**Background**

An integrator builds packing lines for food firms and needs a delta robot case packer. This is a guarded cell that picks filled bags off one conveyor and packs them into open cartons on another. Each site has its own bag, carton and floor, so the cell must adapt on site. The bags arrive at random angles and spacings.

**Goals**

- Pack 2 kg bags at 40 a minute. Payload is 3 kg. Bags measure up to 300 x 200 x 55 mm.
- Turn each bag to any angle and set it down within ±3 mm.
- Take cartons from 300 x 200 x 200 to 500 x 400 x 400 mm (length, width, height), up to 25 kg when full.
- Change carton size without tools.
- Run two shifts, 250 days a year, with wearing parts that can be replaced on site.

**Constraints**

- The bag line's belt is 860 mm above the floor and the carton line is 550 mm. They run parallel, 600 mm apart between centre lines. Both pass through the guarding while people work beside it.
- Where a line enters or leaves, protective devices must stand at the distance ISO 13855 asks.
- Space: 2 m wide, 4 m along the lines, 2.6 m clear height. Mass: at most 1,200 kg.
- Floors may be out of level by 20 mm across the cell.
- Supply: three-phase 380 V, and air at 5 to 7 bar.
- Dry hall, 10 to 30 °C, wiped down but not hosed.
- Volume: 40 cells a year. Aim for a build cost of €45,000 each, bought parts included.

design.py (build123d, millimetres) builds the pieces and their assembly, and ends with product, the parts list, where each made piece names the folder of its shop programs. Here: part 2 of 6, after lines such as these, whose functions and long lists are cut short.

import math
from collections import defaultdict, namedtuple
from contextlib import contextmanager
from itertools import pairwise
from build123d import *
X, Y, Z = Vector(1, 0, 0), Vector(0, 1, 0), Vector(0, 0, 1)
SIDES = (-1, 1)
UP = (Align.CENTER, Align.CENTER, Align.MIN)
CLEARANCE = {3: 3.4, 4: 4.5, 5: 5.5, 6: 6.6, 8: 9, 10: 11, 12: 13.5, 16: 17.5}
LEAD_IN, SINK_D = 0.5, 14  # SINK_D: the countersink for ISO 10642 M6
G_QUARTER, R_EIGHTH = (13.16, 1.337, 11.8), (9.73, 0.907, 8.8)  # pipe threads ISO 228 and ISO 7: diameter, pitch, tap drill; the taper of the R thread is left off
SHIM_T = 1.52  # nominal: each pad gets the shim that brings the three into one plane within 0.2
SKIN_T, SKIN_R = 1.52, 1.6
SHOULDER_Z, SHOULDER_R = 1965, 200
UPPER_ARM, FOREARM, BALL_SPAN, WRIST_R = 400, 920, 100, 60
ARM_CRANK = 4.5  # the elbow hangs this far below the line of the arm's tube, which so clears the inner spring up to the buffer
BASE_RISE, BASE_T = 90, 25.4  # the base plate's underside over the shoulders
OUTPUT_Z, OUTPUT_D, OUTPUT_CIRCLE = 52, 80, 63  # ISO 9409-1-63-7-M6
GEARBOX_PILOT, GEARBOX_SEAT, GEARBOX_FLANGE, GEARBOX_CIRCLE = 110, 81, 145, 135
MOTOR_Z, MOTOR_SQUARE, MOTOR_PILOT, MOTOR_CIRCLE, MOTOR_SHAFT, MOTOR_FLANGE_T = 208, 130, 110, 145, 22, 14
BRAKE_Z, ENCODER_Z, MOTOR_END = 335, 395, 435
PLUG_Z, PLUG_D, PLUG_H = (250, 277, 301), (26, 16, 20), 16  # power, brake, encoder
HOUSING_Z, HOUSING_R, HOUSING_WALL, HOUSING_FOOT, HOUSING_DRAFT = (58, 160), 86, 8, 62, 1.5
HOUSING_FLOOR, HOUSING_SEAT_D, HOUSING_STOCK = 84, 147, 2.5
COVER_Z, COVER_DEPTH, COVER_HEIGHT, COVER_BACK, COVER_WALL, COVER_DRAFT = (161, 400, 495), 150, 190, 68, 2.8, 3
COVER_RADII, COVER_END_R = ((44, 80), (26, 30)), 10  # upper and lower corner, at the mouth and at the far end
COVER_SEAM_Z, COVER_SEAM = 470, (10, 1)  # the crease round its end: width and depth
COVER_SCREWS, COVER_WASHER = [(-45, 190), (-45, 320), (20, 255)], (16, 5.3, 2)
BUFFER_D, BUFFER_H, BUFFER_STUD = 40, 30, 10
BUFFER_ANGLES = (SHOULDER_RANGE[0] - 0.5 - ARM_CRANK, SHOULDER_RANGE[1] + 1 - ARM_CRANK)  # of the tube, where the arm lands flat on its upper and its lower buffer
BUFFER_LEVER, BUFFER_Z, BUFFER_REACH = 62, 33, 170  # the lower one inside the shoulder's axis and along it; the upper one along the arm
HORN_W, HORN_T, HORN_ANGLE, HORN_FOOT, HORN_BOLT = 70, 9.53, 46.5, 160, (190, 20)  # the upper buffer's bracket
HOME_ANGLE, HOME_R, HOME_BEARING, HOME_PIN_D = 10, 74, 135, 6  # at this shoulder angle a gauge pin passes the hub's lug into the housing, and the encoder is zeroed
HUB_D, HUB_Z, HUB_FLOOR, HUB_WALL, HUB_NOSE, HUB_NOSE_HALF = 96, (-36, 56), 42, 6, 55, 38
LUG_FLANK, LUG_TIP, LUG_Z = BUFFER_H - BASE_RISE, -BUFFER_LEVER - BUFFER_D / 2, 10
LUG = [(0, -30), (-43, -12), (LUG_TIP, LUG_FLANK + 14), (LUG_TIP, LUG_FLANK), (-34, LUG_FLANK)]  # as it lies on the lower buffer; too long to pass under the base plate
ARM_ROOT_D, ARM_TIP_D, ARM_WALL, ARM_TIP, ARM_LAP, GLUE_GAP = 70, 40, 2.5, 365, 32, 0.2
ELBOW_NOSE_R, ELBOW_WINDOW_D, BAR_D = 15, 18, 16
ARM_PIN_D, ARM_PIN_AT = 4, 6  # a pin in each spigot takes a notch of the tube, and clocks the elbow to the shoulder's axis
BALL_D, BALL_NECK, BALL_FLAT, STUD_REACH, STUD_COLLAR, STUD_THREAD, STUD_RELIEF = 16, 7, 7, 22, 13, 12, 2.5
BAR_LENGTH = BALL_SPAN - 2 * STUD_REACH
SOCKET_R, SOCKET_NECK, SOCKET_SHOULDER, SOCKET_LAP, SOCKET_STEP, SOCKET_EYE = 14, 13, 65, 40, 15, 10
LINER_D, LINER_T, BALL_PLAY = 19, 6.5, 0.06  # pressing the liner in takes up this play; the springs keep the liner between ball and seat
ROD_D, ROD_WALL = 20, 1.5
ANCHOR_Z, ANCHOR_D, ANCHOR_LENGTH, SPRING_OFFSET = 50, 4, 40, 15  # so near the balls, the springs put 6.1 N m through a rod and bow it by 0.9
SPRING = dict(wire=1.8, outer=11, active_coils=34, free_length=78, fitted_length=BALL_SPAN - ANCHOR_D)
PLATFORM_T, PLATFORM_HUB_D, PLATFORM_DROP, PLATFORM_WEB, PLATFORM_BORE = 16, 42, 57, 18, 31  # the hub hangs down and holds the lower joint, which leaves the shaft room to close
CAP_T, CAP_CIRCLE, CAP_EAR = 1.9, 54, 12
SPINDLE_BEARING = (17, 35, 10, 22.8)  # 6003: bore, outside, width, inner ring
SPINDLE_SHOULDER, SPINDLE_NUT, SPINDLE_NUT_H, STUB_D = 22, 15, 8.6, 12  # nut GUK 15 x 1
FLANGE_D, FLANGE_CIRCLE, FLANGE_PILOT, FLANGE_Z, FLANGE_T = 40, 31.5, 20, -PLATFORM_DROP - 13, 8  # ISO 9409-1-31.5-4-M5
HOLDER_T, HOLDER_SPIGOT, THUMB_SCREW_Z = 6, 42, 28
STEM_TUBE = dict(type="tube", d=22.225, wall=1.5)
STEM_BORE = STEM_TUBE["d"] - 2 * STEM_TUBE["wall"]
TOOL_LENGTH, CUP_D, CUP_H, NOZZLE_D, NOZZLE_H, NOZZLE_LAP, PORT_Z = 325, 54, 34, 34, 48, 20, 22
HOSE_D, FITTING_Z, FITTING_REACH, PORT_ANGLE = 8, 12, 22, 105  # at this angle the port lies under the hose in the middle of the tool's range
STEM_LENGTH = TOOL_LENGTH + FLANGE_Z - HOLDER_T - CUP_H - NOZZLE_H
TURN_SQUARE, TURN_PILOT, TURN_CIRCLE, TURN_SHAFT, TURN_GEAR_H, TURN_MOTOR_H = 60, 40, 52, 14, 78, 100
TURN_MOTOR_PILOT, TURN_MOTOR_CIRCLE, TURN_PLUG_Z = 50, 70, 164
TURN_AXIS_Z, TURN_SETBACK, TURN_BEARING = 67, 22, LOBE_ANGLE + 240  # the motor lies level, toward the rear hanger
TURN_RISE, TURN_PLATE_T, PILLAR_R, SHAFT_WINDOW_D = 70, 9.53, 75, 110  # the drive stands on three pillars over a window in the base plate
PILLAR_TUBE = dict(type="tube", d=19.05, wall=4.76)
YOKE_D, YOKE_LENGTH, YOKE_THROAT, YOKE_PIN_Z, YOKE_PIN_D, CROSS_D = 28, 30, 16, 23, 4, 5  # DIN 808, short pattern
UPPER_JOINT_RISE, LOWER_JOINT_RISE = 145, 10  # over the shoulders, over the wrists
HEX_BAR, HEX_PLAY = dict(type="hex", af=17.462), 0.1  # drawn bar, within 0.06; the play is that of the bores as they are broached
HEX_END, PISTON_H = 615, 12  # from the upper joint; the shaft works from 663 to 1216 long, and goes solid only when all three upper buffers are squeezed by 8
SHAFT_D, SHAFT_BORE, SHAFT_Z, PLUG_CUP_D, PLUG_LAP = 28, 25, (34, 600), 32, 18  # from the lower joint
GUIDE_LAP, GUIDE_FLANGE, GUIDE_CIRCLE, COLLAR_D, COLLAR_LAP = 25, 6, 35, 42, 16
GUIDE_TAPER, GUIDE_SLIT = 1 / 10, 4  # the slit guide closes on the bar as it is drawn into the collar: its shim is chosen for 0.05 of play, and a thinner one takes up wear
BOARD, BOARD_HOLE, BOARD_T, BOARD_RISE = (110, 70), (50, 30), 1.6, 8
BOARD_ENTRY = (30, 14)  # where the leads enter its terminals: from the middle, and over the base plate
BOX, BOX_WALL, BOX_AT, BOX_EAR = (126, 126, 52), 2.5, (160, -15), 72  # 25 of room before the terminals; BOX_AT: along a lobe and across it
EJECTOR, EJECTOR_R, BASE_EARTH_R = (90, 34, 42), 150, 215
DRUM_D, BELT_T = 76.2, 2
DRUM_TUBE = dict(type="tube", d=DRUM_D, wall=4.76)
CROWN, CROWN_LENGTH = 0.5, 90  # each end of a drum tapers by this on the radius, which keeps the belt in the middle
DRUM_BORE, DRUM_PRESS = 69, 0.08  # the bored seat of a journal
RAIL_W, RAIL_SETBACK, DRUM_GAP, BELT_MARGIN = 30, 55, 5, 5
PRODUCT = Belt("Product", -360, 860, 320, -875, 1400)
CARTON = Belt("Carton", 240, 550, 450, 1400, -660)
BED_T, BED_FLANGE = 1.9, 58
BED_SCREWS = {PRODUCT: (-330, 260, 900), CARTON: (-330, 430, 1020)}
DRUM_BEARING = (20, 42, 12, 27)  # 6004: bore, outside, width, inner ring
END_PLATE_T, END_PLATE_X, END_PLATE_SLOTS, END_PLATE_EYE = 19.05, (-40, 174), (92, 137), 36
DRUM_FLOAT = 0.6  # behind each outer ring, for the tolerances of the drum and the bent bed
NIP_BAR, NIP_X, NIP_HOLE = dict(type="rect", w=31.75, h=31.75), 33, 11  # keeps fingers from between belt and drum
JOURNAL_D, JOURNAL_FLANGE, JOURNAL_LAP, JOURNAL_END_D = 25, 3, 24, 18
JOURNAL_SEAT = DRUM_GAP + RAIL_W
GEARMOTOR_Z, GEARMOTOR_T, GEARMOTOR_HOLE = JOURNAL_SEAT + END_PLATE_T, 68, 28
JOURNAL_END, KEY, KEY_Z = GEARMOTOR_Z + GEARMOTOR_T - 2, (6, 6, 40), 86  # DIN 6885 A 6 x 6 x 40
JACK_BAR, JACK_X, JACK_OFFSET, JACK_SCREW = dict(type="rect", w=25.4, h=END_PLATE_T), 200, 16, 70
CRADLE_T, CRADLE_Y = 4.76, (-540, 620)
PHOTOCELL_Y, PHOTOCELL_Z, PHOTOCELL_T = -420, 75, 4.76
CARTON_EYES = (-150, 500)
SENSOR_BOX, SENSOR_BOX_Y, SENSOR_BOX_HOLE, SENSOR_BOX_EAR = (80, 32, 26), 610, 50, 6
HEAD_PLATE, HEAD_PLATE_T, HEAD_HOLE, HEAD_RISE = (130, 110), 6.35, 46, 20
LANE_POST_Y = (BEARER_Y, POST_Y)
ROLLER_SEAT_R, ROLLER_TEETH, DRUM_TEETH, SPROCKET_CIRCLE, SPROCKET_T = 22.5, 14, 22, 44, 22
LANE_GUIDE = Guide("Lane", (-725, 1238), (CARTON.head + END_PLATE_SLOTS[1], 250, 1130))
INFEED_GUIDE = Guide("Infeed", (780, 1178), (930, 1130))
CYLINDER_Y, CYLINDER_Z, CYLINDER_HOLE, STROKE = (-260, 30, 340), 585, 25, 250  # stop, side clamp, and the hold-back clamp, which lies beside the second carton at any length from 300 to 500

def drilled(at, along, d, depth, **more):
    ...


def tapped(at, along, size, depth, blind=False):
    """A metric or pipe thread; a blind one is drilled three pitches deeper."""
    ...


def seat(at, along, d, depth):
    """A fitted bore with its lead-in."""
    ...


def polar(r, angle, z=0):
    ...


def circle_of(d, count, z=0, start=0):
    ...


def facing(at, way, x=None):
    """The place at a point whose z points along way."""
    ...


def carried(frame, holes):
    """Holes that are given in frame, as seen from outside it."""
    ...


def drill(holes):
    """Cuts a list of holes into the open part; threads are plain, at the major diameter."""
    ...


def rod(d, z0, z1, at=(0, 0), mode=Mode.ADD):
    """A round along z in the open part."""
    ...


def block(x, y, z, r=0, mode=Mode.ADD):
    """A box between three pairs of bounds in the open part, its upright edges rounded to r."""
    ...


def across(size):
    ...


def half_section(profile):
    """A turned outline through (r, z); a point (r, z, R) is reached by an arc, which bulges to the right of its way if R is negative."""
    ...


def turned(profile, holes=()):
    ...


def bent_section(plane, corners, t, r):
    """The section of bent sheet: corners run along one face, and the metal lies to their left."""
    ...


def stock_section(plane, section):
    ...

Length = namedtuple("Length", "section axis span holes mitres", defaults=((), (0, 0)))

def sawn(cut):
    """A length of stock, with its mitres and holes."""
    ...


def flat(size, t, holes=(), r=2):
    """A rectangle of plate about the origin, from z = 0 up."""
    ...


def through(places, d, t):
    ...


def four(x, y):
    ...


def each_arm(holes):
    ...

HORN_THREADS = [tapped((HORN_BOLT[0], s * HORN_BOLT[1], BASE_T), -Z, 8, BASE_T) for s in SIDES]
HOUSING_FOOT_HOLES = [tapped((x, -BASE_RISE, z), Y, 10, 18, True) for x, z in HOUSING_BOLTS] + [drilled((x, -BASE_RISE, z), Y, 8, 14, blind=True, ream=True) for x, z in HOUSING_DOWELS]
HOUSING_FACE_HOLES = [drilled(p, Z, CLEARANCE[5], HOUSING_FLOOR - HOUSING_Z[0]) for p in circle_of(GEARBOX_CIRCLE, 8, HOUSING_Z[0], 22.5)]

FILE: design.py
HOUSING_SEAT, HOUSING_BORE = drilled((0, 0, HOUSING_FLOOR + 3), -Z, HOUSING_SEAT_D, HOUSING_FLOOR + 3 - GEARBOX_SEAT), seat((0, 0, GEARBOX_SEAT), -Z, GEARBOX_PILOT, GEARBOX_SEAT - HOUSING_Z[0])
HOUSING_COUNTERBORES = [h._replace(d=9.5, depth=6) for h in HOUSING_FACE_HOLES]
HOUSING_HOME = drilled(polar(HOME_R, HOME_BEARING, HOUSING_Z[0]), Z, HOME_PIN_D, 12, blind=True, ream=True)


def housing_blank():
    """The outside as it leaves the sand, with stock on its foot and its face."""
    with BuildPart() as blank:
        with BuildSketch(Plane.XY.offset(HOUSING_Z[1])) as plan:
            Circle(HOUSING_R)
            Rectangle(2 * HOUSING_FOOT + 8, BASE_RISE + 2 * HOUSING_STOCK, align=(Align.CENTER, Align.MAX))
            fillet(plan.vertices().filter_by(lambda v: v.Y < -1), 7)
        extrude(plan.sketch, HOUSING_Z[1] - HOUSING_Z[0] + HOUSING_STOCK, dir=-Z, taper=HOUSING_DRAFT)
    return blank.part


CORE_R, CORE_BORE_R = HOUSING_R - HOUSING_WALL, GEARBOX_PILOT / 2 - HOUSING_STOCK
CORE_FLOOR_R = CORE_R - (HOUSING_Z[1] - HOUSING_FLOOR - 3) * math.tan(math.radians(HOUSING_DRAFT))
CORE_SIDE = [(CORE_BORE_R - 1, HOUSING_Z[0] - HOUSING_STOCK), (CORE_BORE_R, HOUSING_FLOOR), (CORE_FLOOR_R - 3, HOUSING_FLOOR), (CORE_FLOOR_R, HOUSING_FLOOR + 3, -3), (CORE_R, HOUSING_Z[1])]


def make_drive_housing():
    with BuildPart() as housing:
        add(housing_blank())
        revolve(half_section([(0, CORE_SIDE[0][1]), *CORE_SIDE, (0, HOUSING_Z[1])]), Axis.Z, mode=Mode.SUBTRACT)
        split(bisect_by=Plane.XY.offset(HOUSING_Z[0]))
        split(bisect_by=Plane((0, -BASE_RISE, 0), z_dir=Y))
        drill([HOUSING_SEAT])
        drill([HOUSING_BORE])
        drill([*HOUSING_FOOT_HOLES, *HOUSING_FACE_HOLES, HOUSING_HOME])
        drill(HOUSING_COUNTERBORES)
    return housing.part


def motor_flange(z0, z1, square):
    with BuildSketch(Plane.XY.offset(z0)) as plan:
        Rectangle(square, square)
        Circle(0.65 * square + 1, mode=Mode.INTERSECT)
    extrude(plan.sketch, z1 - z0)


def motor_body(z0, z1, square):
    with BuildSketch(Plane.XY.offset(z0)) as plan:
        RegularPolygon(square / 2 - 1, 8, major_radius=False, rotation=22.5)
    extrude(plan.sketch, z1 - z0)


GEARBOX_THREADS = [tapped(p, Z, 5, 10) for p in circle_of(GEARBOX_CIRCLE, 8, GEARBOX_SEAT, 22.5)]
MOTOR_THREADS = [tapped(p, -Z, 8, 20, True) for p in circle_of(MOTOR_CIRCLE, 4, MOTOR_Z, 45)]
OUTPUT_THREADS = [tapped(p, Z, 6, 13, True) for p in circle_of(OUTPUT_CIRCLE, 8, OUTPUT_Z)[1:]]
OUTPUT_DOWEL = polar(OUTPUT_CIRCLE / 2, 0, OUTPUT_Z)
CARRIER = [(OUTPUT_D / 2, OUTPUT_Z), (OUTPUT_D / 2, 68), (47, 68), (47, 122)]  # the output flange and its planet carrier
SUN = [(10, 122.5), (10, 152), (22, 152), (22, 174), (26, 174), (26, 198)]  # the sun shaft and its clamp hub
SUN_THREAD, SUN_GRIP = tapped((17, -1, 186), -Y, 6, 21), 8


def slit_hub(thread, grip, z0, z1):
    """Slits the hub of the open part, for a screw that draws it shut on the motor's shaft."""
    block((0, 2 * thread.at.X), across(2), (z0, z1), mode=Mode.SUBTRACT)
    drill([thread, drilled(thread.at, Y, CLEARANCE[thread.tap], grip), key_way(thread, grip)])


def key_way(thread, grip):
    return drilled(thread.at + Y * grip, Y, 1.5 * thread.tap + 1.5, MOTOR_SQUARE)


def make_shoulder_gearbox():
    with BuildPart() as case:
        rod(GEARBOX_PILOT - 0.02, HOUSING_Z[0] + 1, GEARBOX_SEAT)
        rod(GEARBOX_FLANGE, GEARBOX_SEAT, GEARBOX_SEAT + 10)
        rod(120, GEARBOX_SEAT + 10, MOTOR_Z - 40)
        motor_flange(MOTOR_Z - 40, MOTOR_Z, MOTOR_SQUARE)
        room = [(0, OUTPUT_Z), (40.05, OUTPUT_Z), (40.05, 67.9), (47.05, 67.9), (47.05, 122.1), (48, 122.1), (48, 140), (10.05, 140), (10.05, 151.9), (22.05, 151.9), (22.05, 173.9), (26.1, 173.9), (26.1, 198.1), (18, 198.1),
                (18, MOTOR_Z - 6), (MOTOR_PILOT / 2, MOTOR_Z - 6), (MOTOR_PILOT / 2, MOTOR_Z), (0, MOTOR_Z)]
        revolve(half_section(room), Axis.Z, mode=Mode.SUBTRACT)
        drill([*GEARBOX_THREADS, *MOTOR_THREADS, key_way(SUN_THREAD, SUN_GRIP)])
    return case.part


def make_shoulder_output():
    return turned([(0, OUTPUT_Z), *CARRIER, (0, CARRIER[-1][1])], [*OUTPUT_THREADS, drilled(OUTPUT_DOWEL, Z, 6, 8)])


def make_shoulder_sun():
    with BuildPart() as sun:
        revolve(half_section([(0, SUN[0][1]), *SUN, (MOTOR_SHAFT / 2, SUN[-1][1]), (MOTOR_SHAFT / 2, MOTOR_Z - 52), (0, MOTOR_Z - 52)]), Axis.Z)
        slit_hub(SUN_THREAD, SUN_GRIP, MOTOR_Z - 48, SUN[-1][1])
    return sun.part


def make_shoulder_stator():
    with BuildPart() as stator:
        rod(MOTOR_PILOT - 0.02, MOTOR_Z - 5, MOTOR_Z)
        motor_flange(MOTOR_Z, MOTOR_Z + MOTOR_FLANGE_T, MOTOR_SQUARE)
        motor_body(MOTOR_Z + MOTOR_FLANGE_T, BRAKE_Z, MOTOR_SQUARE)
        for z, d in zip(PLUG_Z, PLUG_D):
            with Locations(facing((1 - MOTOR_SQUARE / 2, 0, z), -X)):
                Cylinder(d / 2, PLUG_H, align=UP)
        rod(25.1, MOTOR_Z - 5, BRAKE_Z, mode=Mode.SUBTRACT)
        rod(71, 234.9, 320.1, mode=Mode.SUBTRACT)
        drill([drilled(h.at, Z, CLEARANCE[8], MOTOR_FLANGE_T) for h in MOTOR_THREADS])
    return stator.part


def make_shoulder_brake():
    with BuildPart() as brake:
        motor_body(BRAKE_Z, ENCODER_Z, MOTOR_SQUARE)
        rod(25.1, BRAKE_Z, ENCODER_Z, mode=Mode.SUBTRACT)
        rod(92, 354.7, 363.3, mode=Mode.SUBTRACT)
    return brake.part


def make_shoulder_encoder():
    return turned([(26, ENCODER_Z), (48, ENCODER_Z), (48, MOTOR_END - 5), (43, MOTOR_END, -5), (0, MOTOR_END), (0, 418), (26, 418)])


def make_shoulder_rotor():
    """Shaft, magnets, brake disc and code disc."""
    with BuildPart() as rotor:
        for d, z0, z1 in ((MOTOR_SHAFT, MOTOR_Z - 50, MOTOR_Z - 5), (25, MOTOR_Z - 5, ENCODER_Z), (70, 235, 320), (90, 355, 363), (8, ENCODER_Z, 412), (48, 412, 414)):
            rod(d, z0, z1)
    return rotor.part


# The cover is drawn from the upper edge of its open side, and leaves its tool along x; it is fitted with its top level.
COVER_TILT = Pos(-COVER_BACK, COVER_WASHER[2] - BASE_RISE, 0) * Rot(Z=-COVER_DRAFT)
COVER_HOLES = [drilled(polar(COVER_BACK + x, COVER_DRAFT, z), polar(1, 90 + COVER_DRAFT), CLEARANCE[5], COVER_WALL) for x, z in COVER_SCREWS]


def cover_section(z, radii, wall, back):
    slope, skin = math.tan(math.radians(COVER_DRAFT)), wall / math.cos(math.radians(COVER_DRAFT))
    upper = [(x, skin + slope * x) for x in (back, COVER_DEPTH - wall)]
    with BuildSketch(Plane.XY.offset(z)) as section:
        Polygon(*upper, *[(x, COVER_HEIGHT - y) for x, y in upper[::-1]], align=None)
        for k, r in zip((0, -1), radii):
            fillet(section.vertices().group_by(Axis.X)[-1].sort_by(Axis.Y)[k], r - wall)
    return section.sketch


def cover_body(wall, back=0, beyond=0):
    """back and beyond carry the shape on past its open side and its mouth, for the forming tool."""
    mouth, waist, end = COVER_Z
    with BuildPart() as body:
        seam = [(COVER_SEAM_Z + k * COVER_SEAM[0] / 2, COVER_RADII[1], COVER_SEAM[1] * (k == 0)) for k in (-1, 0, 1)]
        stations = [*[(mouth - beyond, COVER_RADII[0], 0)] * bool(beyond), (mouth, COVER_RADII[0], 0), (waist, COVER_RADII[1], 0), *seam, (end + 10, COVER_RADII[1], 0)]
        loft([cover_section(z, radii, wall + sunk, back) for z, radii, sunk in stations], ruled=True)
        lean = Vector(math.tan(math.radians(COVER_DRAFT)), 0, 1)
        split(bisect_by=Plane((0, 0, end), z_dir=lean).offset(-wall), keep=Keep.BOTTOM)
        fillet(body.faces().sort_by(Axis.Z)[-1].edges().sort_by(Axis.X)[1:], COVER_END_R - wall)
    return body.part


def make_motor_cover():
    with BuildPart() as cover:
        add(cover_body(0))
        add(cover_body(COVER_WALL, -1, 1), mode=Mode.SUBTRACT)
        drill(COVER_HOLES)
    return cover.part


def make_buffer():
    return turned([(0, -BUFFER_STUD), (4, -BUFFER_STUD), (4, 0), (BUFFER_D / 2, 0), (BUFFER_D / 2, BUFFER_H - 2), (BUFFER_D / 2 - 2, BUFFER_H, -2), (0, BUFFER_H)])


# The upper buffer's bracket is drawn on top of the base plate; its slope is that of the raised arm's tapered back.
ARM_TAPER = (HUB_NOSE + ARM_LAP + 3, ARM_TIP - ARM_LAP - 3)
ARM_BACK = (ARM_ROOT_D + (ARM_TIP_D - ARM_ROOT_D) * (BUFFER_REACH - ARM_TAPER[0]) / (ARM_TAPER[1] - ARM_TAPER[0])) / 2
HORN_SEAT = Vector(SHOULDER_R, -BASE_RISE - BASE_T) + polar(BUFFER_REACH, -BUFFER_ANGLES[0]) + polar(ARM_BACK, 90 - BUFFER_ANGLES[0]) + polar(BUFFER_H, 90 + HORN_ANGLE)
HORN_THREAD = tapped((HORN_SEAT.X, 0, HORN_SEAT.Y), Z.rotate(Axis.Y, -HORN_ANGLE), 8, HORN_T)
HORN_HOLES = [HORN_THREAD, *through([(h.at.X, h.at.Y) for h in HORN_THREADS], CLEARANCE[8], HORN_T)]


def make_buffer_bracket():
    heel, tip = HORN_SEAT.X - HORN_SEAT.Y / math.tan(math.radians(HORN_ANGLE)), HORN_SEAT + polar(BUFFER_D / 2 + 4, HORN_ANGLE)
    with BuildPart() as bracket:
        extrude(bent_section(Plane.XZ, [(HORN_FOOT, 0), (heel, 0), tip], HORN_T, 12), HORN_W / 2, both=True)
        drill(HORN_HOLES)
    return bracket.part


# ================================================================ Arms
HUB_HOLES = [drilled(h.at, -Z, CLEARANCE[6], OUTPUT_Z - HUB_FLOOR) for h in OUTPUT_THREADS] + [drilled(OUTPUT_DOWEL, -Z, 6, OUTPUT_Z - HUB_FLOOR, ream=True)]
HUB_SPIGOT_D = ARM_ROOT_D - 2 * ARM_WALL - GLUE_GAP
HUB_RECESS, HUB_HOLLOW = seat((0, 0, HUB_Z[1]), -Z, OUTPUT_D, HUB_Z[1] - OUTPUT_Z), drilled((HUB_NOSE + ARM_LAP, 0, 0), -X, HUB_SPIGOT_D - 8, ARM_LAP + HUB_WALL + 2)
HUB_HOME = drilled(polar(HOME_R, HOME_BEARING - HOME_ANGLE + ARM_CRANK, HUB_Z[1]), -Z, HOME_PIN_D, HUB_Z[1] - LUG_Z, ream=True)
HUB_PIN = drilled((HUB_NOSE + ARM_PIN_AT, 0, -HUB_SPIGOT_D / 2), Z, ARM_PIN_D, 5, ream=True)


def hub_plan(z, wall=0, lug=False):
    r, nose, half = HUB_D / 2 - wall, HUB_NOSE - wall, HUB_NOSE_HALF - wall
    touch = math.degrees(math.atan2(half, nose) + math.acos(r / math.hypot(nose, half)))
    with BuildSketch(Plane.XY.offset(z)) as plan:
        with BuildLine():
            Polyline(polar(r, -touch), (nose, -half), (nose, half), polar(r, touch))
            ThreePointArc(polar(r, touch), (-r, 0), polar(r, -touch))
        make_face()
        if wall:
            fillet(plan.vertices().group_by(Axis.X)[-1], 14)
        if lug:
            corners = [Vector(p).rotate(Axis.Z, -BUFFER_ANGLES[1]) for p in LUG]
            Polygon(*corners, align=None)
            fillet([plan.vertices().sort_by_distance(p)[0] for p in corners[:2]], 9)
            fillet([plan.vertices().sort_by_distance(p)[0] for p in corners[2:]], 4)
    return plan.sketch


def make_arm_hub():
    with BuildPart() as hub:
        extrude(hub_plan(HUB_Z[0]), LUG_Z - HUB_Z[0], dir=Z)
        extrude(hub_plan(LUG_Z, lug=True), HUB_Z[1] - LUG_Z, dir=Z)
        with BuildSketch(Plane.YZ.offset(HUB_NOSE)):
            Circle(HUB_SPIGOT_D / 2)
        extrude(amount=ARM_LAP)
        chamfer(hub.edges().group_by(Axis.X)[-1], LEAD_IN)
        extrude(hub_plan(HUB_Z[0], HUB_WALL), HUB_FLOOR - HUB_Z[0], dir=Z, mode=Mode.SUBTRACT)
        drill([HUB_HOLLOW])
        drill([HUB_RECESS])
        drill([*HUB_HOLES, HUB_HOME, HUB_PIN])
    return hub.part


def make_arm_tube():
    """Roll-wrapped on a mandrel, parallel at both ends, which are notched in line; z runs from the shoulder's axis."""
    outside = [(ARM_ROOT_D / 2, HUB_NOSE), (ARM_ROOT_D / 2, ARM_TAPER[0]), (ARM_TIP_D / 2, ARM_TAPER[1]), (ARM_TIP_D / 2, ARM_TIP)]
    with BuildPart() as arm:
        revolve(half_section(outside + [(r - ARM_WALL, z) for r, z in outside[::-1]]), Axis.Z)
        with BuildSketch(Plane.YZ):
            with Locations((0, HUB_NOSE), (0, ARM_TIP)):
                SlotCenterToCenter(2 * ARM_PIN_AT + 1, ARM_PIN_D + 0.02, rotation=90)
        extrude(amount=-ARM_ROOT_D, mode=Mode.SUBTRACT)
    return arm.part


# The elbow head is drawn from the end of the arm's tube: x along it, y down, z along the bar.
ELBOW = polar(UPPER_ARM, ARM_CRANK)
ELBOW_NOSE, ELBOW_SPIGOT_D = ELBOW - X * ARM_TIP, ARM_TIP_D - 2 * ARM_WALL - GLUE_GAP
ELBOW_HOLLOW = drilled((-ARM_LAP, 0, 0), X, 25, ARM_LAP)
ELBOW_EYE = drilled(ELBOW_NOSE + Z * ARM_TIP_D / 2, -Z, BAR_D, ARM_TIP_D, ream=True)
ELBOW_WINDOW = drilled(ELBOW_NOSE * 0.45 + Z * ARM_TIP_D / 2, -Z, ELBOW_WINDOW_D, ARM_TIP_D)
ELBOW_PIN = drilled((-ARM_PIN_AT, 0, -ELBOW_SPIGOT_D / 2), Z, ARM_PIN_D, 6, ream=True)
NOSE_PIN = drilled(ELBOW_NOSE + X * ELBOW_NOSE_R, -X, ARM_PIN_D, ELBOW_NOSE_R - BAR_D / 2 + 1, ream=True)  # centres the bar in its eye


def elbow_plan():
    return loop_outline(0, ARM_TIP_D / 2, ELBOW_NOSE_R, ELBOW_NOSE)


def make_elbow_head():
    with BuildPart() as head:
        extrude(elbow_plan(), ARM_TIP_D / 2, both=True)
        split(bisect_by=Plane.YZ)
        with BuildSketch(Plane.YZ):
            Circle(ELBOW_SPIGOT_D / 2)
        extrude(amount=-ARM_LAP)
        chamfer(head.edges().group_by(Axis.X)[0], LEAD_IN)
        drill([ELBOW_HOLLOW, ELBOW_EYE, ELBOW_WINDOW])
        drill([ELBOW_PIN, NOSE_PIN])
    return head.part


def ring_profile(bore, d, z0, z1, edge=0.5):
    return [(bore / 2, z0), (d / 2 - edge, z0), (d / 2, z0 + edge), (d / 2, z1 - edge), (d / 2 - edge, z1), (bore / 2, z1)]


BAR_PROFILE = ring_profile(0, BAR_D - 0.06, *across(BAR_LENGTH))
BAR_THREADS = [tapped((0, 0, s * BAR_LENGTH / 2), -s * Z, 8, STUD_THREAD + 2, True) for s in SIDES]
BAR_PIN = drilled((BAR_D / 2, 0, 0), -X, ARM_PIN_D, BAR_D, ream=True)


def make_elbow_bar():
    return turned(BAR_PROFILE, [*BAR_THREADS, BAR_PIN])


def necked_ball(r, neck, hollow, shank, angle):
    """From a ball's equator into a hollow of that radius, and up a cone to the shank's radius."""
    centre = Vector(neck + hollow, math.sqrt((r + hollow) ** 2 - (neck + hollow) ** 2))
    leave, cone = centre * (r / (r + hollow)), centre + polar(hollow, 180 - angle)
    return [(r, 0, -r), (leave.X, leave.Y, -r), (cone.X, cone.Y, hollow), (shank, cone.Y + (shank - cone.X) / math.tan(math.radians(angle)))]


def stud_profile(stock=0):
    """From the ball's flat to the end of the thread; stock is left on ball and neck for grinding."""
    r, relief, end = BALL_D / 2 + stock, STUD_REACH + STUD_RELIEF, STUD_REACH + STUD_THREAD
    return [(0, -BALL_FLAT), (math.sqrt(r * r - BALL_FLAT ** 2), -BALL_FLAT), *necked_ball(r, BALL_NECK / 2 + stock, 2.5 - stock, STUD_COLLAR / 2, 17), (STUD_COLLAR / 2, STUD_REACH),
            (3.1, STUD_REACH), (3.1, relief), (4, relief), (4, end - 1), (3, end), (0, end)]


STUD_KEY, STUD_KEY_DEPTH = dict(type="hex", af=5.05), 4.5
STUD_KEY_HOLE = drilled((0, 0, -BALL_FLAT), Z, 5, STUD_KEY_DEPTH + 1.5, blind=True)


def make_ball_stud():
    with BuildPart() as stud:
        revolve(half_section(stud_profile()), Axis.Z)
        drill([STUD_KEY_HOLE])
        extrude(stock_section(Plane.XY.offset(-BALL_FLAT), STUD_KEY), STUD_KEY_DEPTH, dir=Z, mode=Mode.SUBTRACT)
    return stud.part


# A socket is drawn about its ball: z along the rod, its dome toward +x.
SOCKET_SPIGOT_R, SOCKET_END = (ROD_D - GLUE_GAP) / 2 - ROD_WALL, SOCKET_SHOULDER + SOCKET_LAP
SOCKET_PROFILE = [(0, -SOCKET_R), *necked_ball(SOCKET_R, SOCKET_NECK / 2, 4, ROD_D / 2, 4.5), (ROD_D / 2, SOCKET_SHOULDER),
                  (SOCKET_SPIGOT_R, SOCKET_SHOULDER), (SOCKET_SPIGOT_R, SOCKET_END - 0.8), (SOCKET_SPIGOT_R - 0.8, SOCKET_END), (0, SOCKET_END)]
SOCKET_HOLLOW = drilled((0, 0, SOCKET_END), -Z, 12, SOCKET_LAP + 4, blind=True)
LINER_SEAT = seat((0, 0, 0), X, LINER_D, LINER_T)
SOCKET_EYE_HOLE = drilled((0, 0, 0), X, SOCKET_EYE, SOCKET_R)
ANCHOR_HOLE = drilled((0, ROD_D / 2, ANCHOR_Z), -Y, ANCHOR_D, ROD_D, ream=True)


def make_socket():
    with BuildPart() as socket:
        revolve(half_section(SOCKET_PROFILE), Axis.Z)
        block((-SOCKET_R - 1, 0), across(3 * SOCKET_R), (-SOCKET_R - 1, SOCKET_STEP), mode=Mode.SUBTRACT)
        drill([LINER_SEAT])
        drill([SOCKET_HOLLOW, SOCKET_EYE_HOLE, ANCHOR_HOLE])
    return socket.part


SEAT_R, LINER_R = (BALL_D + BALL_PLAY) / 2, (LINER_D + 0.08) / 2
LINER_PROFILE = [(SEAT_R, 0), (LINER_R, 0), (LINER_R, LINER_T - 0.5), (LINER_R - 0.5, LINER_T), (SOCKET_EYE / 2, LINER_T), (SOCKET_EYE / 2, math.sqrt(SEAT_R ** 2 - SOCKET_EYE ** 2 / 4)), (SEAT_R, 0, SEAT_R)]


def make_liner():
    return turned(LINER_PROFILE)


def tube(d, bore, z0, z1):
    with BuildPart() as piece:
        rod(d, z0, z1)
        rod(bore, z0, z1, mode=Mode.SUBTRACT)
    return piece.part


def make_forearm_tube():
    return tube(ROD_D, ROD_D - 2 * ROD_WALL, SOCKET_SHOULDER, FOREARM - SOCKET_SHOULDER)


def make_spring_anchor():
    with BuildPart() as anchor:
        add(make_pin(ANCHOR_D, ANCHOR_LENGTH))
        for z in (ANCHOR_LENGTH / 2 + s * SPRING_OFFSET for s in SIDES):
            rod(ANCHOR_D, z - 1.1, z + 1.1, mode=Mode.SUBTRACT)
            rod(ANCHOR_D - 1, z - 1.1, z + 1.1)
    return anchor.part


def make_rod_spring():
    """Coils and hooks as one tube; each hook lies in a neck of its anchor"""
    return tube(SPRING["outer"], SPRING["outer"] - 2 * SPRING["wire"], 0, SPRING["fitted_length"])


# ================================================================ Platform and gripper
PLATFORM_TOP = PLATFORM_T / 2
PLATFORM_THREADS = each_arm([tapped((WRIST_R, s * BAR_LENGTH / 2, 0), -s * Y, 8, STUD_THREAD + 2, True) for s in SIDES])
BEARING_TOP = LOWER_JOINT_RISE - YOKE_LENGTH - 9  # under the spindle's nut
BEARING_Z = (-PLATFORM_DROP, BEARING_TOP - SPINDLE_BEARING[2])
PLATFORM_SEAT = seat((0, 0, -PLATFORM_DROP), Z, SPINDLE_BEARING[1], BEARING_TOP + PLATFORM_DROP)
PLATFORM_MOUTH = drilled((0, 0, PLATFORM_TOP), -Z, 36, 6)  # room for the shaft's yoke as it leans
CAP_THREADS = [tapped(p, Z, 4, 8, True) for p in circle_of(CAP_CIRCLE, 3, -PLATFORM_DROP)]
PIN_WINDOW = drilled(polar(PLATFORM_HUB_D / 2, 300, LOWER_JOINT_RISE - YOKE_PIN_Z), polar(1, 120), 7, (PLATFORM_HUB_D + CAP_CIRCLE + CAP_EAR) / 2)  # the yoke's pin is driven in and out through it


def platform_plan():
    with BuildSketch(Plane.XY.offset(-PLATFORM_TOP)) as plan:
        Circle(PLATFORM_HUB_D / 2)
        with PolarLocations(WRIST_R / 2, 3):
            Rectangle(WRIST_R, PLATFORM_WEB)
        with PolarLocations(WRIST_R, 3):
            Rectangle(PLATFORM_T, BAR_LENGTH)
        fillet(plan.vertices().filter_by(lambda v: math.hypot(v.X, v.Y) < WRIST_R - 4 and abs(v.Y) > 1), 7)
    return plan.sketch


def hub_ribs():
    """The platform's hub with a rib under each web, for the cap's screws."""
    with BuildSketch() as plan:
        Circle(PLATFORM_HUB_D / 2)
        with PolarLocations(CAP_CIRCLE / 4, 3):
            SlotCenterToCenter(CAP_CIRCLE / 2, CAP_EAR)
        fillet(plan.vertices().filter_by(lambda v: math.hypot(v.X, v.Y) < PLATFORM_HUB_D / 2 + 0.1 and abs(v.Y) > 1), 7)
    return plan.sketch


def make_platform():
    with BuildPart() as platform:
        extrude(platform_plan(), PLATFORM_T, dir=Z)
        extrude(hub_ribs(), PLATFORM_DROP, dir=-Z)
        rod(PLATFORM_BORE, -PLATFORM_DROP, PLATFORM_TOP, mode=Mode.SUBTRACT)
        drill([PLATFORM_SEAT, PLATFORM_MOUTH, *PLATFORM_THREADS, *CAP_THREADS, PIN_WINDOW])
    return platform.part


def make_bearing_cap():
    with BuildPart() as cap:
        extrude(hub_ribs(), CAP_T, dir=Z)
        drill(through([(0, 0)], PLATFORM_BORE, CAP_T) + through([(h.at.X, h.at.Y) for h in CAP_THREADS], CLEARANCE[4], CAP_T))
    return cap.part


SPINDLE_TOP, STUB_R = LOWER_JOINT_RISE - YOKE_THROAT - 1, STUB_D / 2 - 0.01
SPINDLE_THREAD, SPINDLE_RELIEF, FLANGE_RECESS = (BEARING_TOP + 1, LOWER_JOINT_RISE - YOKE_LENGTH), 13.5, 4
SPINDLE_PROFILE = [(0, FLANGE_Z + FLANGE_RECESS), (FLANGE_PILOT / 2, FLANGE_Z + FLANGE_RECESS), (FLANGE_PILOT / 2, FLANGE_Z + LEAD_IN), (FLANGE_PILOT / 2 + LEAD_IN, FLANGE_Z), (FLANGE_D / 2 - 0.5, FLANGE_Z), (FLANGE_D / 2, FLANGE_Z + 0.5), (FLANGE_D / 2, FLANGE_Z + FLANGE_T),
                   (SPINDLE_SHOULDER / 2, FLANGE_Z + FLANGE_T), (SPINDLE_SHOULDER / 2, BEARING_Z[0]), (SPINDLE_BEARING[0] / 2, BEARING_Z[0]), (SPINDLE_BEARING[0] / 2, BEARING_TOP - 1.5), (SPINDLE_BEARING[0] / 2 - 0.5, BEARING_TOP - 1),
                   (SPINDLE_RELIEF / 2, BEARING_TOP - 1), (SPINDLE_RELIEF / 2, SPINDLE_THREAD[0]), (SPINDLE_NUT / 2, SPINDLE_THREAD[0]), (SPINDLE_NUT / 2, SPINDLE_THREAD[1] - 0.5), (SPINDLE_NUT / 2 - 0.5, SPINDLE_THREAD[1]),
                   (STUB_R, SPINDLE_THREAD[1]), (STUB_R, SPINDLE_TOP - 0.5), (STUB_R - 0.5, SPINDLE_TOP), (0, SPINDLE_TOP)]
FLANGE_THREADS = [tapped(p, Z, 5, FLANGE_T) for p in circle_of(FLANGE_CIRCLE, 4, FLANGE_Z, 45)]

FLANGE_DOWEL = polar(FLANGE_CIRCLE / 2, 0, FLANGE_Z)


def cross_hole(z, reach, d=YOKE_PIN_D, ream=True):
    return drilled((0, reach, z), -Y, d, 2 * reach, ream=ream)


SPINDLE_HOLES = [*FLANGE_THREADS, drilled(FLANGE_DOWEL, Z, 5, FLANGE_T, ream=True), cross_hole(LOWER_JOINT_RISE - YOKE_PIN_Z, STUB_D / 2)]
SPACER_LENGTH = BEARING_Z[1] - BEARING_Z[0] - SPINDLE_BEARING[2]
INNER_SPACER, OUTER_SPACER = (ring_profile(bore, d, 0, SPACER_LENGTH, 0.3) for bore, d in ((SPINDLE_BEARING[0] + 0.2, SPINDLE_SHOULDER), (PLATFORM_BORE, SPINDLE_BEARING[1] - 0.1)))


def make_spindle():
    return turned(SPINDLE_PROFILE, SPINDLE_HOLES)


def make_spindle_nut():
    with BuildPart() as nut:
        revolve(half_section([(SPINDLE_NUT / 2, 0), (10.5, 0), (12, 1), (12, SPINDLE_NUT_H - 2), (10.5, SPINDLE_NUT_H), (SPINDLE_NUT / 2, SPINDLE_NUT_H)]), Axis.Z)
        with PolarLocations(12, 4):  # for a hook spanner
            Box(3, 4, SPINDLE_NUT_H, align=UP, mode=Mode.SUBTRACT)
    return nut.part


def make_inner_spacer():
    return turned(INNER_SPACER)


def make_outer_spacer():
    return turned(OUTER_SPACER)


# Holder and stem are drawn downward from the tool flange, the nozzle upward from the cup.
HOLDER_R = (STEM_BORE - 0.1) / 2
HOLDER_PROFILE = [(0, -HOLDER_T - HOLDER_SPIGOT), (HOLDER_R - 1, -HOLDER_T - HOLDER_SPIGOT), (HOLDER_R, 1 - HOLDER_T - HOLDER_SPIGOT), (HOLDER_R, -HOLDER_T), (FLANGE_D / 2, -HOLDER_T), (FLANGE_D / 2, 0),
                  (FLANGE_PILOT / 2 - 0.02, 0), (FLANGE_PILOT / 2 - 0.02, 2.5), (FLANGE_PILOT / 2 - 0.52, 3), (0, 3)]
THUMB_THREAD = tapped((0, HOLDER_R, -THUMB_SCREW_Z), -Y, 6, 2 * HOLDER_R)
HOLDER_HOLES = [*[drilled(p, -Z, CLEARANCE[5], HOLDER_T) for p in circle_of(FLANGE_CIRCLE, 4, 0, 45)], drilled(polar(FLANGE_CIRCLE / 2, 0), -Z, 5, HOLDER_T, ream=True), THUMB_THREAD]
GRIPPER_STEM = Length(STEM_TUBE, "Z", (-HOLDER_T - STEM_LENGTH, -HOLDER_T), [drilled((0, STEM_TUBE["d"] / 2, -THUMB_SCREW_Z), -Y, 6.2, 4)])
NOZZLE_SPIGOT_R = (STEM_BORE - GLUE_GAP) / 2
NOZZLE_PROFILE = [(0, 0), (NOZZLE_D / 2 - 1, 0), (NOZZLE_D / 2, 1), (NOZZLE_D / 2, NOZZLE_H - 14), (STEM_TUBE["d"] / 2 + 0.5, NOZZLE_H), (NOZZLE_SPIGOT_R, NOZZLE_H),
                  (NOZZLE_SPIGOT_R, NOZZLE_H + NOZZLE_LAP - 1), (NOZZLE_SPIGOT_R - 1, NOZZLE_H + NOZZLE_LAP), (0, NOZZLE_H + NOZZLE_LAP)]
CUP_THREAD = tapped((0, 0, 0), Z, G_QUARTER, 12, True)._replace(depth=PORT_Z + 8)
PORT_THREAD = tapped((NOZZLE_D / 2, 0, PORT_Z), -X, R_EIGHTH, 9, True)._replace(depth=NOZZLE_D / 2)


def make_tool_holder():
    return turned(HOLDER_PROFILE, HOLDER_HOLES)


def make_gripper_stem():
    return sawn(GRIPPER_STEM)


def make_nozzle():
    return turned(NOZZLE_PROFILE, [CUP_THREAD, PORT_THREAD])


def make_suction_cup():
    r, lip = CUP_D / 2, -CUP_H
    return turned([(4, 9), (4, -10), (r - 7, -15), (12, -21), (r - 2, lip), (r, lip), (r, lip + 2), (17, -21), (r - 2, -16), (r - 2, -13), (11, -6), (11, 0), (G_QUARTER[0] / 2, 0), (G_QUARTER[0] / 2, 9)])


def make_hose_fitting():
    """Its outlet points along y."""
    with BuildPart() as elbow:
        rod(R_EIGHTH[0], -7, 0)
        rod(14, 0, FITTING_Z + 7)
        with Locations(facing((0, 0, FITTING_Z), Y)):
            rod(13, 0, FITTING_REACH)
            rod(8.2, 8, FITTING_REACH, mode=Mode.SUBTRACT)
            rod(5.5, 0, 8, mode=Mode.SUBTRACT)
        rod(6, -7, FITTING_Z + 4, mode=Mode.SUBTRACT)
    return elbow.part


def make_tie(d, reach):
    """Round a tube and the hose beside it; its lock is left off"""
    with BuildPart() as tie:
        for gap, mode in ((1, Mode.ADD), (0, Mode.SUBTRACT)):
            extrude(loop_outline(-2.4, d / 2 + gap, HOSE_D / 2 + 0.3 + gap, (reach, 0)), 4.8, dir=Z, mode=mode)
    return tie.part


def make_thumb_screw():
    return turned([(0, -16), (3, -16), (3, 0), (6, 0), (6, 8), (8, 10), (12, 10), (12, 15), (0, 15)])


# ================================================================ Tool rotation
# The right-angle gearbox is drawn upward from the top of its plate; its input and the motor are drawn along the motor's axis.
TURN_INPUT = facing((-TURN_SETBACK, 0, TURN_AXIS_Z), X, Y)
TURN_THREADS = [tapped(p, Z, 5, 12, True) for p in circle_of(TURN_CIRCLE, 4, 0, 45)]
TURN_MOTOR_THREADS = [tapped(p, -Z, 5, 11, True) for p in circle_of(TURN_MOTOR_CIRCLE, 4, TURN_GEAR_H, 45)]
TURN_SUN_THREAD, TURN_SUN_GRIP = tapped((11.5, -1, 63), -Y, 4, 16), 5
UPPER_JOINT_Z = UPPER_JOINT_RISE - BASE_RISE - BASE_T - TURN_RISE
TURN_PLATE_HOLES = [drilled(p, -Z, CLEARANCE[5], TURN_PLATE_T) for p in circle_of(TURN_CIRCLE, 4, TURN_PLATE_T, TURN_BEARING + 45)]
ROTATION_PILLAR = Length(PILLAR_TUBE, "Z", (0, TURN_RISE - TURN_PLATE_T))


def make_rotation_pillar():
    return sawn(ROTATION_PILLAR)


def make_rotation_plate():
    corner = 14
    with BuildPart() as plate:
        with BuildSketch() as plan:
            RegularPolygon(PILLAR_R + 2 * corner, 3)
            fillet(plan.vertices(), corner)
            Circle(TURN_PILOT / 2 + 0.1, mode=Mode.SUBTRACT)
            with PolarLocations(PILLAR_R, 3):
                Circle(CLEARANCE[8] / 2, mode=Mode.SUBTRACT)
        extrude(amount=TURN_PLATE_T)
        drill(TURN_PLATE_HOLES)
    return plate.part


def make_rotation_gearbox():
    half = TURN_SQUARE / 2 + 1
    with BuildPart() as case:
        rod(TURN_PILOT - 0.02, -3, 0)
        rod(2 * half - 1, 0, TURN_AXIS_Z - half)
        block((-half, TURN_GEAR_H - TURN_SETBACK), across(2 * half), (TURN_AXIS_Z - half, TURN_AXIS_Z + half), 2)
        for d, z0, z1 in ((17.1, -3, 20), (34.1, 16.9, 32.1), (20.1, 32, TURN_AXIS_Z + 12)):
            rod(d, z0, z1, mode=Mode.SUBTRACT)
        with Locations(TURN_INPUT):
            for d, z0, z1 in ((18.1, TURN_SETBACK, 44), (38.1, 43.9, 70.1), (20.1, 70, TURN_GEAR_H), (TURN_MOTOR_PILOT, TURN_GEAR_H - 4, TURN_GEAR_H)):
                rod(d, z0, z1, mode=Mode.SUBTRACT)
        drill(TURN_THREADS + carried(TURN_INPUT, [*TURN_MOTOR_THREADS, key_way(TURN_SUN_THREAD, TURN_SUN_GRIP)]))
    return case.part


def make_rotation_output():
    r = TURN_SHAFT / 2 - 0.01
    return turned([(0, UPPER_JOINT_Z + YOKE_THROAT), (r, UPPER_JOINT_Z + YOKE_THROAT), (r, -4), (8.5, -4), (8.5, 17), (17, 17), (17, 32), (10, 32), (10, TURN_AXIS_Z + 10), (0, TURN_AXIS_Z + 10)],
                  [cross_hole(UPPER_JOINT_Z + YOKE_PIN_Z, TURN_SHAFT / 2)])


def make_rotation_sun():
    with BuildPart() as sun:
        revolve(half_section([(0, 32.5), (9, 32.5), (9, 44), (19, 44), (19, 70), (TURN_SHAFT / 2, 70), (TURN_SHAFT / 2, TURN_GEAR_H - 31), (0, TURN_GEAR_H - 31)]), Axis.Z)
        slit_hub(TURN_SUN_THREAD, TURN_SUN_GRIP, 49, 70)
    return sun.part


def make_rotation_stator():
    face, end = TURN_GEAR_H, TURN_GEAR_H + TURN_MOTOR_H
    with BuildPart() as stator:
        rod(TURN_MOTOR_PILOT - 0.02, face - 3, face)
        motor_flange(face, face + 8, TURN_SQUARE)
        motor_body(face + 8, end, TURN_SQUARE)
        block((-TURN_SQUARE / 2 - 10, 2 - TURN_SQUARE / 2), across(18), (TURN_PLUG_Z - 8, TURN_PLUG_Z + 8))  # encoder socket
        with Locations(facing((0, TURN_SQUARE / 2 - 1, TURN_PLUG_Z), Y)):
            rod(PLUG_D[2], 0, PLUG_H)  # power socket
        rod(TURN_SHAFT + 0.1, face - 3, end - 8, mode=Mode.SUBTRACT)
        rod(33, face + 17.9, end - 31.9, mode=Mode.SUBTRACT)
        drill([drilled(h.at, Z, CLEARANCE[5], 8) for h in TURN_MOTOR_THREADS])
    return stator.part


def make_rotation_rotor():
    with BuildPart() as rotor:
        rod(TURN_SHAFT, TURN_GEAR_H - 30, TURN_GEAR_H + TURN_MOTOR_H - 10)
        rod(32, TURN_GEAR_H + 18, TURN_GEAR_H + TURN_MOTOR_H - 32)
    return rotor.part


def make_yoke(bore):
    """Half a DIN 808 joint about its cross: the hub toward +z, the eyes on x."""
    ear = 5
    with BuildPart() as yoke:
        with BuildSketch(Plane.YZ):
            with Locations((0, YOKE_THROAT / 2)):
                SlotCenterToCenter(YOKE_THROAT, 2 * ear, rotation=90)
            Circle(CROSS_D / 2 + 0.025, mode=Mode.SUBTRACT)
        extrude(amount=YOKE_D / 2, both=True)
        block(across(YOKE_D - 9), across(YOKE_D), (-ear, YOKE_THROAT), mode=Mode.SUBTRACT)
        rod(YOKE_D, -ear, YOKE_LENGTH, mode=Mode.INTERSECT)
        rod(YOKE_D, YOKE_THROAT, YOKE_LENGTH)
        extrude(stock_section(Plane.XY.offset(YOKE_THROAT), bore), YOKE_LENGTH, dir=Z, mode=Mode.SUBTRACT)
        drill([cross_hole(YOKE_PIN_Z, YOKE_D / 2)])
    return yoke.part


def make_cross():
    with BuildPart() as cross:
        Sphere(6)
        for turn in ((0, 90, 0), (90, 0, 0)):
            Cylinder(CROSS_D / 2, YOKE_D - 2, rotation=turn)
            Cylinder(4, YOKE_D - 9.1, rotation=turn)
    return cross.part


HEX_THREAD = tapped((0, 0, HEX_END), -Z, 5, 12, True)
HEX_SHAFT = Length(HEX_BAR, "Z", (YOKE_THROAT, HEX_END), [cross_hole(YOKE_PIN_Z, HEX_BAR["af"] / 2), HEX_THREAD])
PISTON_D, PISTON_SINK = SHAFT_BORE - 0.2, (10, 6)
PISTON_PROFILE = [*ring_profile(CLEARANCE[5], PISTON_D, 0, PISTON_H, 1)[:-1], *[(r, PISTON_H - z) for r, z in ((PISTON_SINK[0] / 2, 0), (PISTON_SINK[0] / 2, PISTON_SINK[1]), (CLEARANCE[5] / 2, PISTON_SINK[1]))]]
HEX_BORE = dict(HEX_BAR, af=HEX_BAR["af"] + HEX_PLAY)
GUIDE_PILOT, COLLAR_TOP = 17, SHAFT_Z[1] + GUIDE_LAP


def seat_r(z):
    """The radius of the collar's taper, z beyond the tube's end."""
    return (SHAFT_BORE + GUIDE_TAPER * z) / 2


GUIDE_PROFILE = [(GUIDE_PILOT / 2, -GUIDE_LAP), (seat_r(SHIM_T) - LEAD_IN, -GUIDE_LAP), (seat_r(SHIM_T + LEAD_IN), LEAD_IN - GUIDE_LAP), (seat_r(SHIM_T + GUIDE_LAP), 0), (COLLAR_D / 2, 0),
                 (COLLAR_D / 2, GUIDE_FLANGE - 0.5), (COLLAR_D / 2 - 0.5, GUIDE_FLANGE), (GUIDE_PILOT / 2, GUIDE_FLANGE)]
GUIDE_HOLES = [drilled(p, -Z, 3.3, GUIDE_FLANGE) for p in circle_of(GUIDE_CIRCLE, 3, GUIDE_FLANGE, 60)]
SLEEVE_R = (SHAFT_D + GLUE_GAP) / 2
COLLAR_PROFILE = [*ring_profile(2 * SLEEVE_R, COLLAR_D, -GUIDE_LAP - COLLAR_LAP, 0)[:-1], (seat_r(GUIDE_LAP), 0), (seat_r(0), -GUIDE_LAP), (SLEEVE_R, -GUIDE_LAP)]
COLLAR_THREADS = [tapped(h.at - Z * GUIDE_FLANGE, -Z, 3, 12, True) for h in GUIDE_HOLES]
PLUG_RIM = SHAFT_Z[0] + PLUG_LAP
PLUG_PROFILE = [(0, YOKE_THROAT + 1), (STUB_R - 0.5, YOKE_THROAT + 1), (STUB_R, YOKE_THROAT + 1.5), (STUB_R, YOKE_LENGTH), (PLUG_CUP_D / 2, YOKE_LENGTH), (PLUG_CUP_D / 2, PLUG_RIM),
                (SLEEVE_R + LEAD_IN, PLUG_RIM), (SLEEVE_R, PLUG_RIM - LEAD_IN), (SLEEVE_R, SHAFT_Z[0]), (0, SHAFT_Z[0])]
PLUG_HOLES = [cross_hole(YOKE_PIN_Z, STUB_D / 2)]


def make_hex_shaft():
    return sawn(HEX_SHAFT)


def make_piston():
    return turned(PISTON_PROFILE)


def make_shaft_guide():
    with BuildPart() as guide:
        revolve(half_section(GUIDE_PROFILE), Axis.Z)
        extrude(stock_section(Plane.XY, HEX_BORE), GUIDE_LAP, both=True, mode=Mode.SUBTRACT)
        block((0, COLLAR_D), across(GUIDE_SLIT), (-GUIDE_LAP, GUIDE_FLANGE), mode=Mode.SUBTRACT)
        drill(GUIDE_HOLES)
    return guide.part


def make_guide_shim():
    with BuildPart() as shim:
        add(tube(COLLAR_D, SHAFT_D, 0, SHIM_T))
        drill(through([(h.at.X, h.at.Y) for h in GUIDE_HOLES], CLEARANCE[3], SHIM_T))
    return shim.part


def make_shaft_collar():
    return turned(COLLAR_PROFILE, COLLAR_THREADS)


def make_shaft_plug():
    return turned(PLUG_PROFILE, PLUG_HOLES)


def make_shaft_tube():
    with BuildPart() as shaft:
        add(tube(SHAFT_D, SHAFT_BORE, *SHAFT_Z))
        drill([cross_hole(PLUG_RIM + 6, SHAFT_D / 2, 5, False)])  # lets the piston breathe
    return shaft.part


# ================================================================ Brake board and ejector
BRAKE_OUTLETS, BOX_NOTCH, TERMINAL_PITCH = (-30, 0, 30), 12, 5.08
BOX_NOTCHES = [*[(x, -1) for x in BRAKE_OUTLETS], (0, 1)]  # along the wall, and its side


def make_brake_board():
    return flat(BOARD, BOARD_T, through(four(*BOARD_HOLE), 3.2, BOARD_T))


def notch_outline(plane, width):
    with BuildSketch(plane) as notch:
        Rectangle(width, BOARD_ENTRY[1], align=(Align.CENTER, Align.MIN))
        with Locations((0, BOARD_ENTRY[1])):
            Circle(width / 2)
    return notch.sketch


def make_notch_grommet():
    with BuildPart() as grommet:
        for y, width, t in ((-BOX_WALL - 1.5, BOX_NOTCH + 4, 1.5), (-BOX_WALL, BOX_NOTCH, BOX_WALL), (0, BOX_NOTCH + 4, 1.5)):
            extrude(notch_outline(Plane.XZ.offset(-y), width), t, dir=Y)
        drill([drilled((0, 1.5, BOARD_ENTRY[1]), -Y, 7.2, BOX_WALL + 3)])
    return grommet.part


def make_board_box():
    w, d, h = BOX
    with BuildPart() as box:
        block(across(w), across(d), (0, h), 7)
        fillet(box.edges().group_by(Axis.Z)[-1], 4)
        with BuildSketch():
            SlotCenterToCenter(2 * BOX_EAR, 16)
        extrude(amount=4)
        block(across(w - 2 * BOX_WALL), across(d - 2 * BOX_WALL), (0, h - BOX_WALL), 4.5, Mode.SUBTRACT)
        for x, side in BOX_NOTCHES:
            extrude(notch_outline(Plane.XZ.shift_origin((x, 0, 0)), BOX_NOTCH), d, dir=side * Y, mode=Mode.SUBTRACT)
        drill(through([(s * BOX_EAR, 0) for s in SIDES], CLEARANCE[5], 4))
    return box.part


def make_release_button():
    return turned([(0, -20), (4.5, -20), (4.5, -12), (6, -12), (6, 0), (8.5, 0), (8.5, 3), (5, 3), (5, 6), (0, 6)])


def make_ejector():
    w, d, h = EJECTOR
    with BuildPart() as ejector:
        block(across(w), across(d), (0, 5), 4)
        block(across(w - 32), across(d), (5, h), 3)
        rod(20, h, h + 30)  # silencer
        drill(through([(s * (w / 2 - 8), 0) for s in SIDES], CLEARANCE[5], 5))
    return ejector.part


# ================================================================ Belt conveyors
def rail_section():
    """A conveyor side profile with two slots for M8 nuts; the first size runs up, the second outward."""
    half, face = DRUM_D / 2, RAIL_W
    slot = [(-4.1, face), (-4.1, face - 2.5), (-8.2, face - 2.5), (-8.2, face - 6), (-4.1, face - 10), (4.1, face - 10), (8.2, face - 6), (8.2, face - 2.5), (4.1, face - 2.5), (4.1, face)]
    outline = [(half, 0), (half, face), *[(z - u, v) for z in (22, -22) for u, v in slot], (-half, face), (-half, 0)]
    voids = [[(s * u, v) for u, v in ((7, 3), (half - 3, 3), (half - 3, face - 13), (7, face - 13))[::s]] for s in SIDES]
    return dict(type="polygon", outline=outline, holes=voids)


def drum_length(belt):
    return belt.width + 2 * BELT_MARGIN


def rail_span(belt):
    return (min(belt.tail, belt.head) + RAIL_SETBACK, max(belt.tail, belt.head) - RAIL_SETBACK)


def inward(belt, y):
    """The way from the drum at y toward the conveyor's middle."""
    return 1 if y < (belt.tail + belt.head) / 2 else -1


def rail_thread(y):
    return tapped((RAIL_W, y, 0), -X, 8, RAIL_W)


def rail(belt, fittings):
    ends = [y + inward(belt, y) * x for y in (belt.tail, belt.head) for x in END_PLATE_SLOTS] + [belt.tail + inward(belt, belt.tail) * JACK_X]
    return Length(rail_section(), "Y", rail_span(belt), [rail_thread(y) for y in sorted({*ends, *BED_SCREWS[belt], *fittings})])


def pair(middles, half):
    return [y + s * half for y in middles for s in SIDES]


PRODUCT_RAIL = rail(PRODUCT, [*pair(CRADLE_Y, HEAD_HOLE), PHOTOCELL_Y])
CARTON_RAIL = rail(CARTON, pair(LANE_POST_Y, HEAD_HOLE) + pair(CYLINDER_Y, CYLINDER_HOLE) + pair([SENSOR_BOX_Y], SENSOR_BOX_HOLE) + [*CARTON_EYES, *LANE_GUIDE.rods, *INFEED_GUIDE.rods])
JACK_THREAD = tapped((-JACK_BAR["w"] / 2, 0, JACK_OFFSET), X, 8, JACK_BAR["w"])
JACK_BLOCK = Length(JACK_BAR, "Z", (-14, JACK_OFFSET + 14), [JACK_THREAD, drilled((0, END_PLATE_T / 2, 0), -Y, CLEARANCE[8], END_PLATE_T)])


def make_product_rail():
    return sawn(PRODUCT_RAIL)


def make_carton_rail():
    return sawn(CARTON_RAIL)


def bed(belt):
    half, top, (y0, y1) = drum_length(belt) / 2 + DRUM_GAP, DRUM_D / 2, rail_span(belt)
    with BuildPart() as sheet:
        extrude(bent_section(Plane.XZ.offset(-y0), [(half, top - BED_FLANGE), (half, top), (-half, top), (-half, top - BED_FLANGE)], BED_T, 2.5), y1 - y0, dir=Y)
        drill([drilled((-half, y, 0), X, CLEARANCE[8], 2 * half) for y in BED_SCREWS[belt]])
    return sheet.part


def make_product_bed():
    return bed(PRODUCT)


def make_carton_bed():
    return bed(CARTON)


def drum_profile(belt):
    """Crowned outside, and bored for a journal at each end."""
    r, end, floor = DRUM_D / 2, drum_length(belt) / 2 - JOURNAL_FLANGE, drum_length(belt) / 2 - JOURNAL_FLANGE - JOURNAL_LAP - 1
    upper = [(r, end - CROWN_LENGTH), (r - CROWN, end), (DRUM_BORE / 2 + LEAD_IN, end), (DRUM_BORE / 2, end - LEAD_IN), (DRUM_BORE / 2, floor), (r - DRUM_TUBE["wall"], floor)]
    return upper + [(a, -z) for a, z in upper[::-1]]


def make_product_drum_tube():
    return turned(drum_profile(PRODUCT))


def make_carton_drum_tube():
    return turned(drum_profile(CARTON))


SEAT_D = DRUM_BEARING[0] + 0.012  # m5


def journal_profile(*end):
    """From inside the drum's tube out to the bearing seat, and on as given."""
    r, rim, back = (DRUM_BORE + DRUM_PRESS) / 2, DRUM_D / 2 - CROWN, -JOURNAL_FLANGE - JOURNAL_LAP
    return [(0, back), (r - 1, back), (r, back + 1), (r, -JOURNAL_FLANGE), (rim, -JOURNAL_FLANGE), (rim, 0), (JOURNAL_D / 2, 0), (JOURNAL_D / 2, JOURNAL_SEAT), (SEAT_D / 2, JOURNAL_SEAT), *end]


IDLE_END, DRIVE_R = JOURNAL_SEAT + DRUM_BEARING[2] + 2, JOURNAL_END_D / 2 - 0.01
IDLE_PROFILE = journal_profile((SEAT_D / 2, IDLE_END - 1), (SEAT_D / 2 - 1, IDLE_END), (0, IDLE_END))
DRIVE_PROFILE = journal_profile((SEAT_D / 2, GEARMOTOR_Z), (DRIVE_R, GEARMOTOR_Z), (DRIVE_R, JOURNAL_END - 1), (DRIVE_R - 1, JOURNAL_END), (0, JOURNAL_END))
SPROCKET_THREADS = [tapped(p, -Z, 6, 16, True) for p in circle_of(SPROCKET_CIRCLE, 3)]
JOURNAL_THREAD = tapped((0, 0, JOURNAL_END), -Z, 6, 16, True)
KEY_FLOOR = JOURNAL_END_D / 2 - 3.5


def make_idle_journal():
    return turned(IDLE_PROFILE)


def key_outline():
    with BuildSketch(Plane.YZ.offset(KEY_FLOOR)) as outline:
        with Locations((0, KEY_Z)):
            SlotOverall(KEY[2], KEY[0], rotation=90)
    return outline.sketch


def make_drive_journal():
    with BuildPart() as journal:
        revolve(half_section(DRIVE_PROFILE), Axis.Z)
        extrude(key_outline(), KEY[1], dir=X, mode=Mode.SUBTRACT)
        drill([*SPROCKET_THREADS, JOURNAL_THREAD])
    return journal.part


def make_key():
    with BuildPart() as key:
        extrude(key_outline(), KEY[1], dir=X)
    return key.part


END_PLATE_SEAT = seat((0, 0, 0), Z, DRUM_BEARING[1], DRUM_BEARING[2] + DRUM_FLOAT)  # H7
NIP_SINKS = [drilled((NIP_X, s * NIP_HOLE, END_PLATE_T), -Z, CLEARANCE[6], END_PLATE_T, sink=SINK_D) for s in SIDES]
NIP_GUARD = Length(NIP_BAR, "Y", across(DRUM_D - 2 * SKIN_R), [tapped((0, s * NIP_HOLE, NIP_BAR["w"] / 2), -Z, 6, 20, True) for s in SIDES])
END_PLATE_THREADS = [tapped((x, y, END_PLATE_T), -Z, 6, END_PLATE_T) for x, y in four(GEARMOTOR_HOLE, GEARMOTOR_HOLE)]
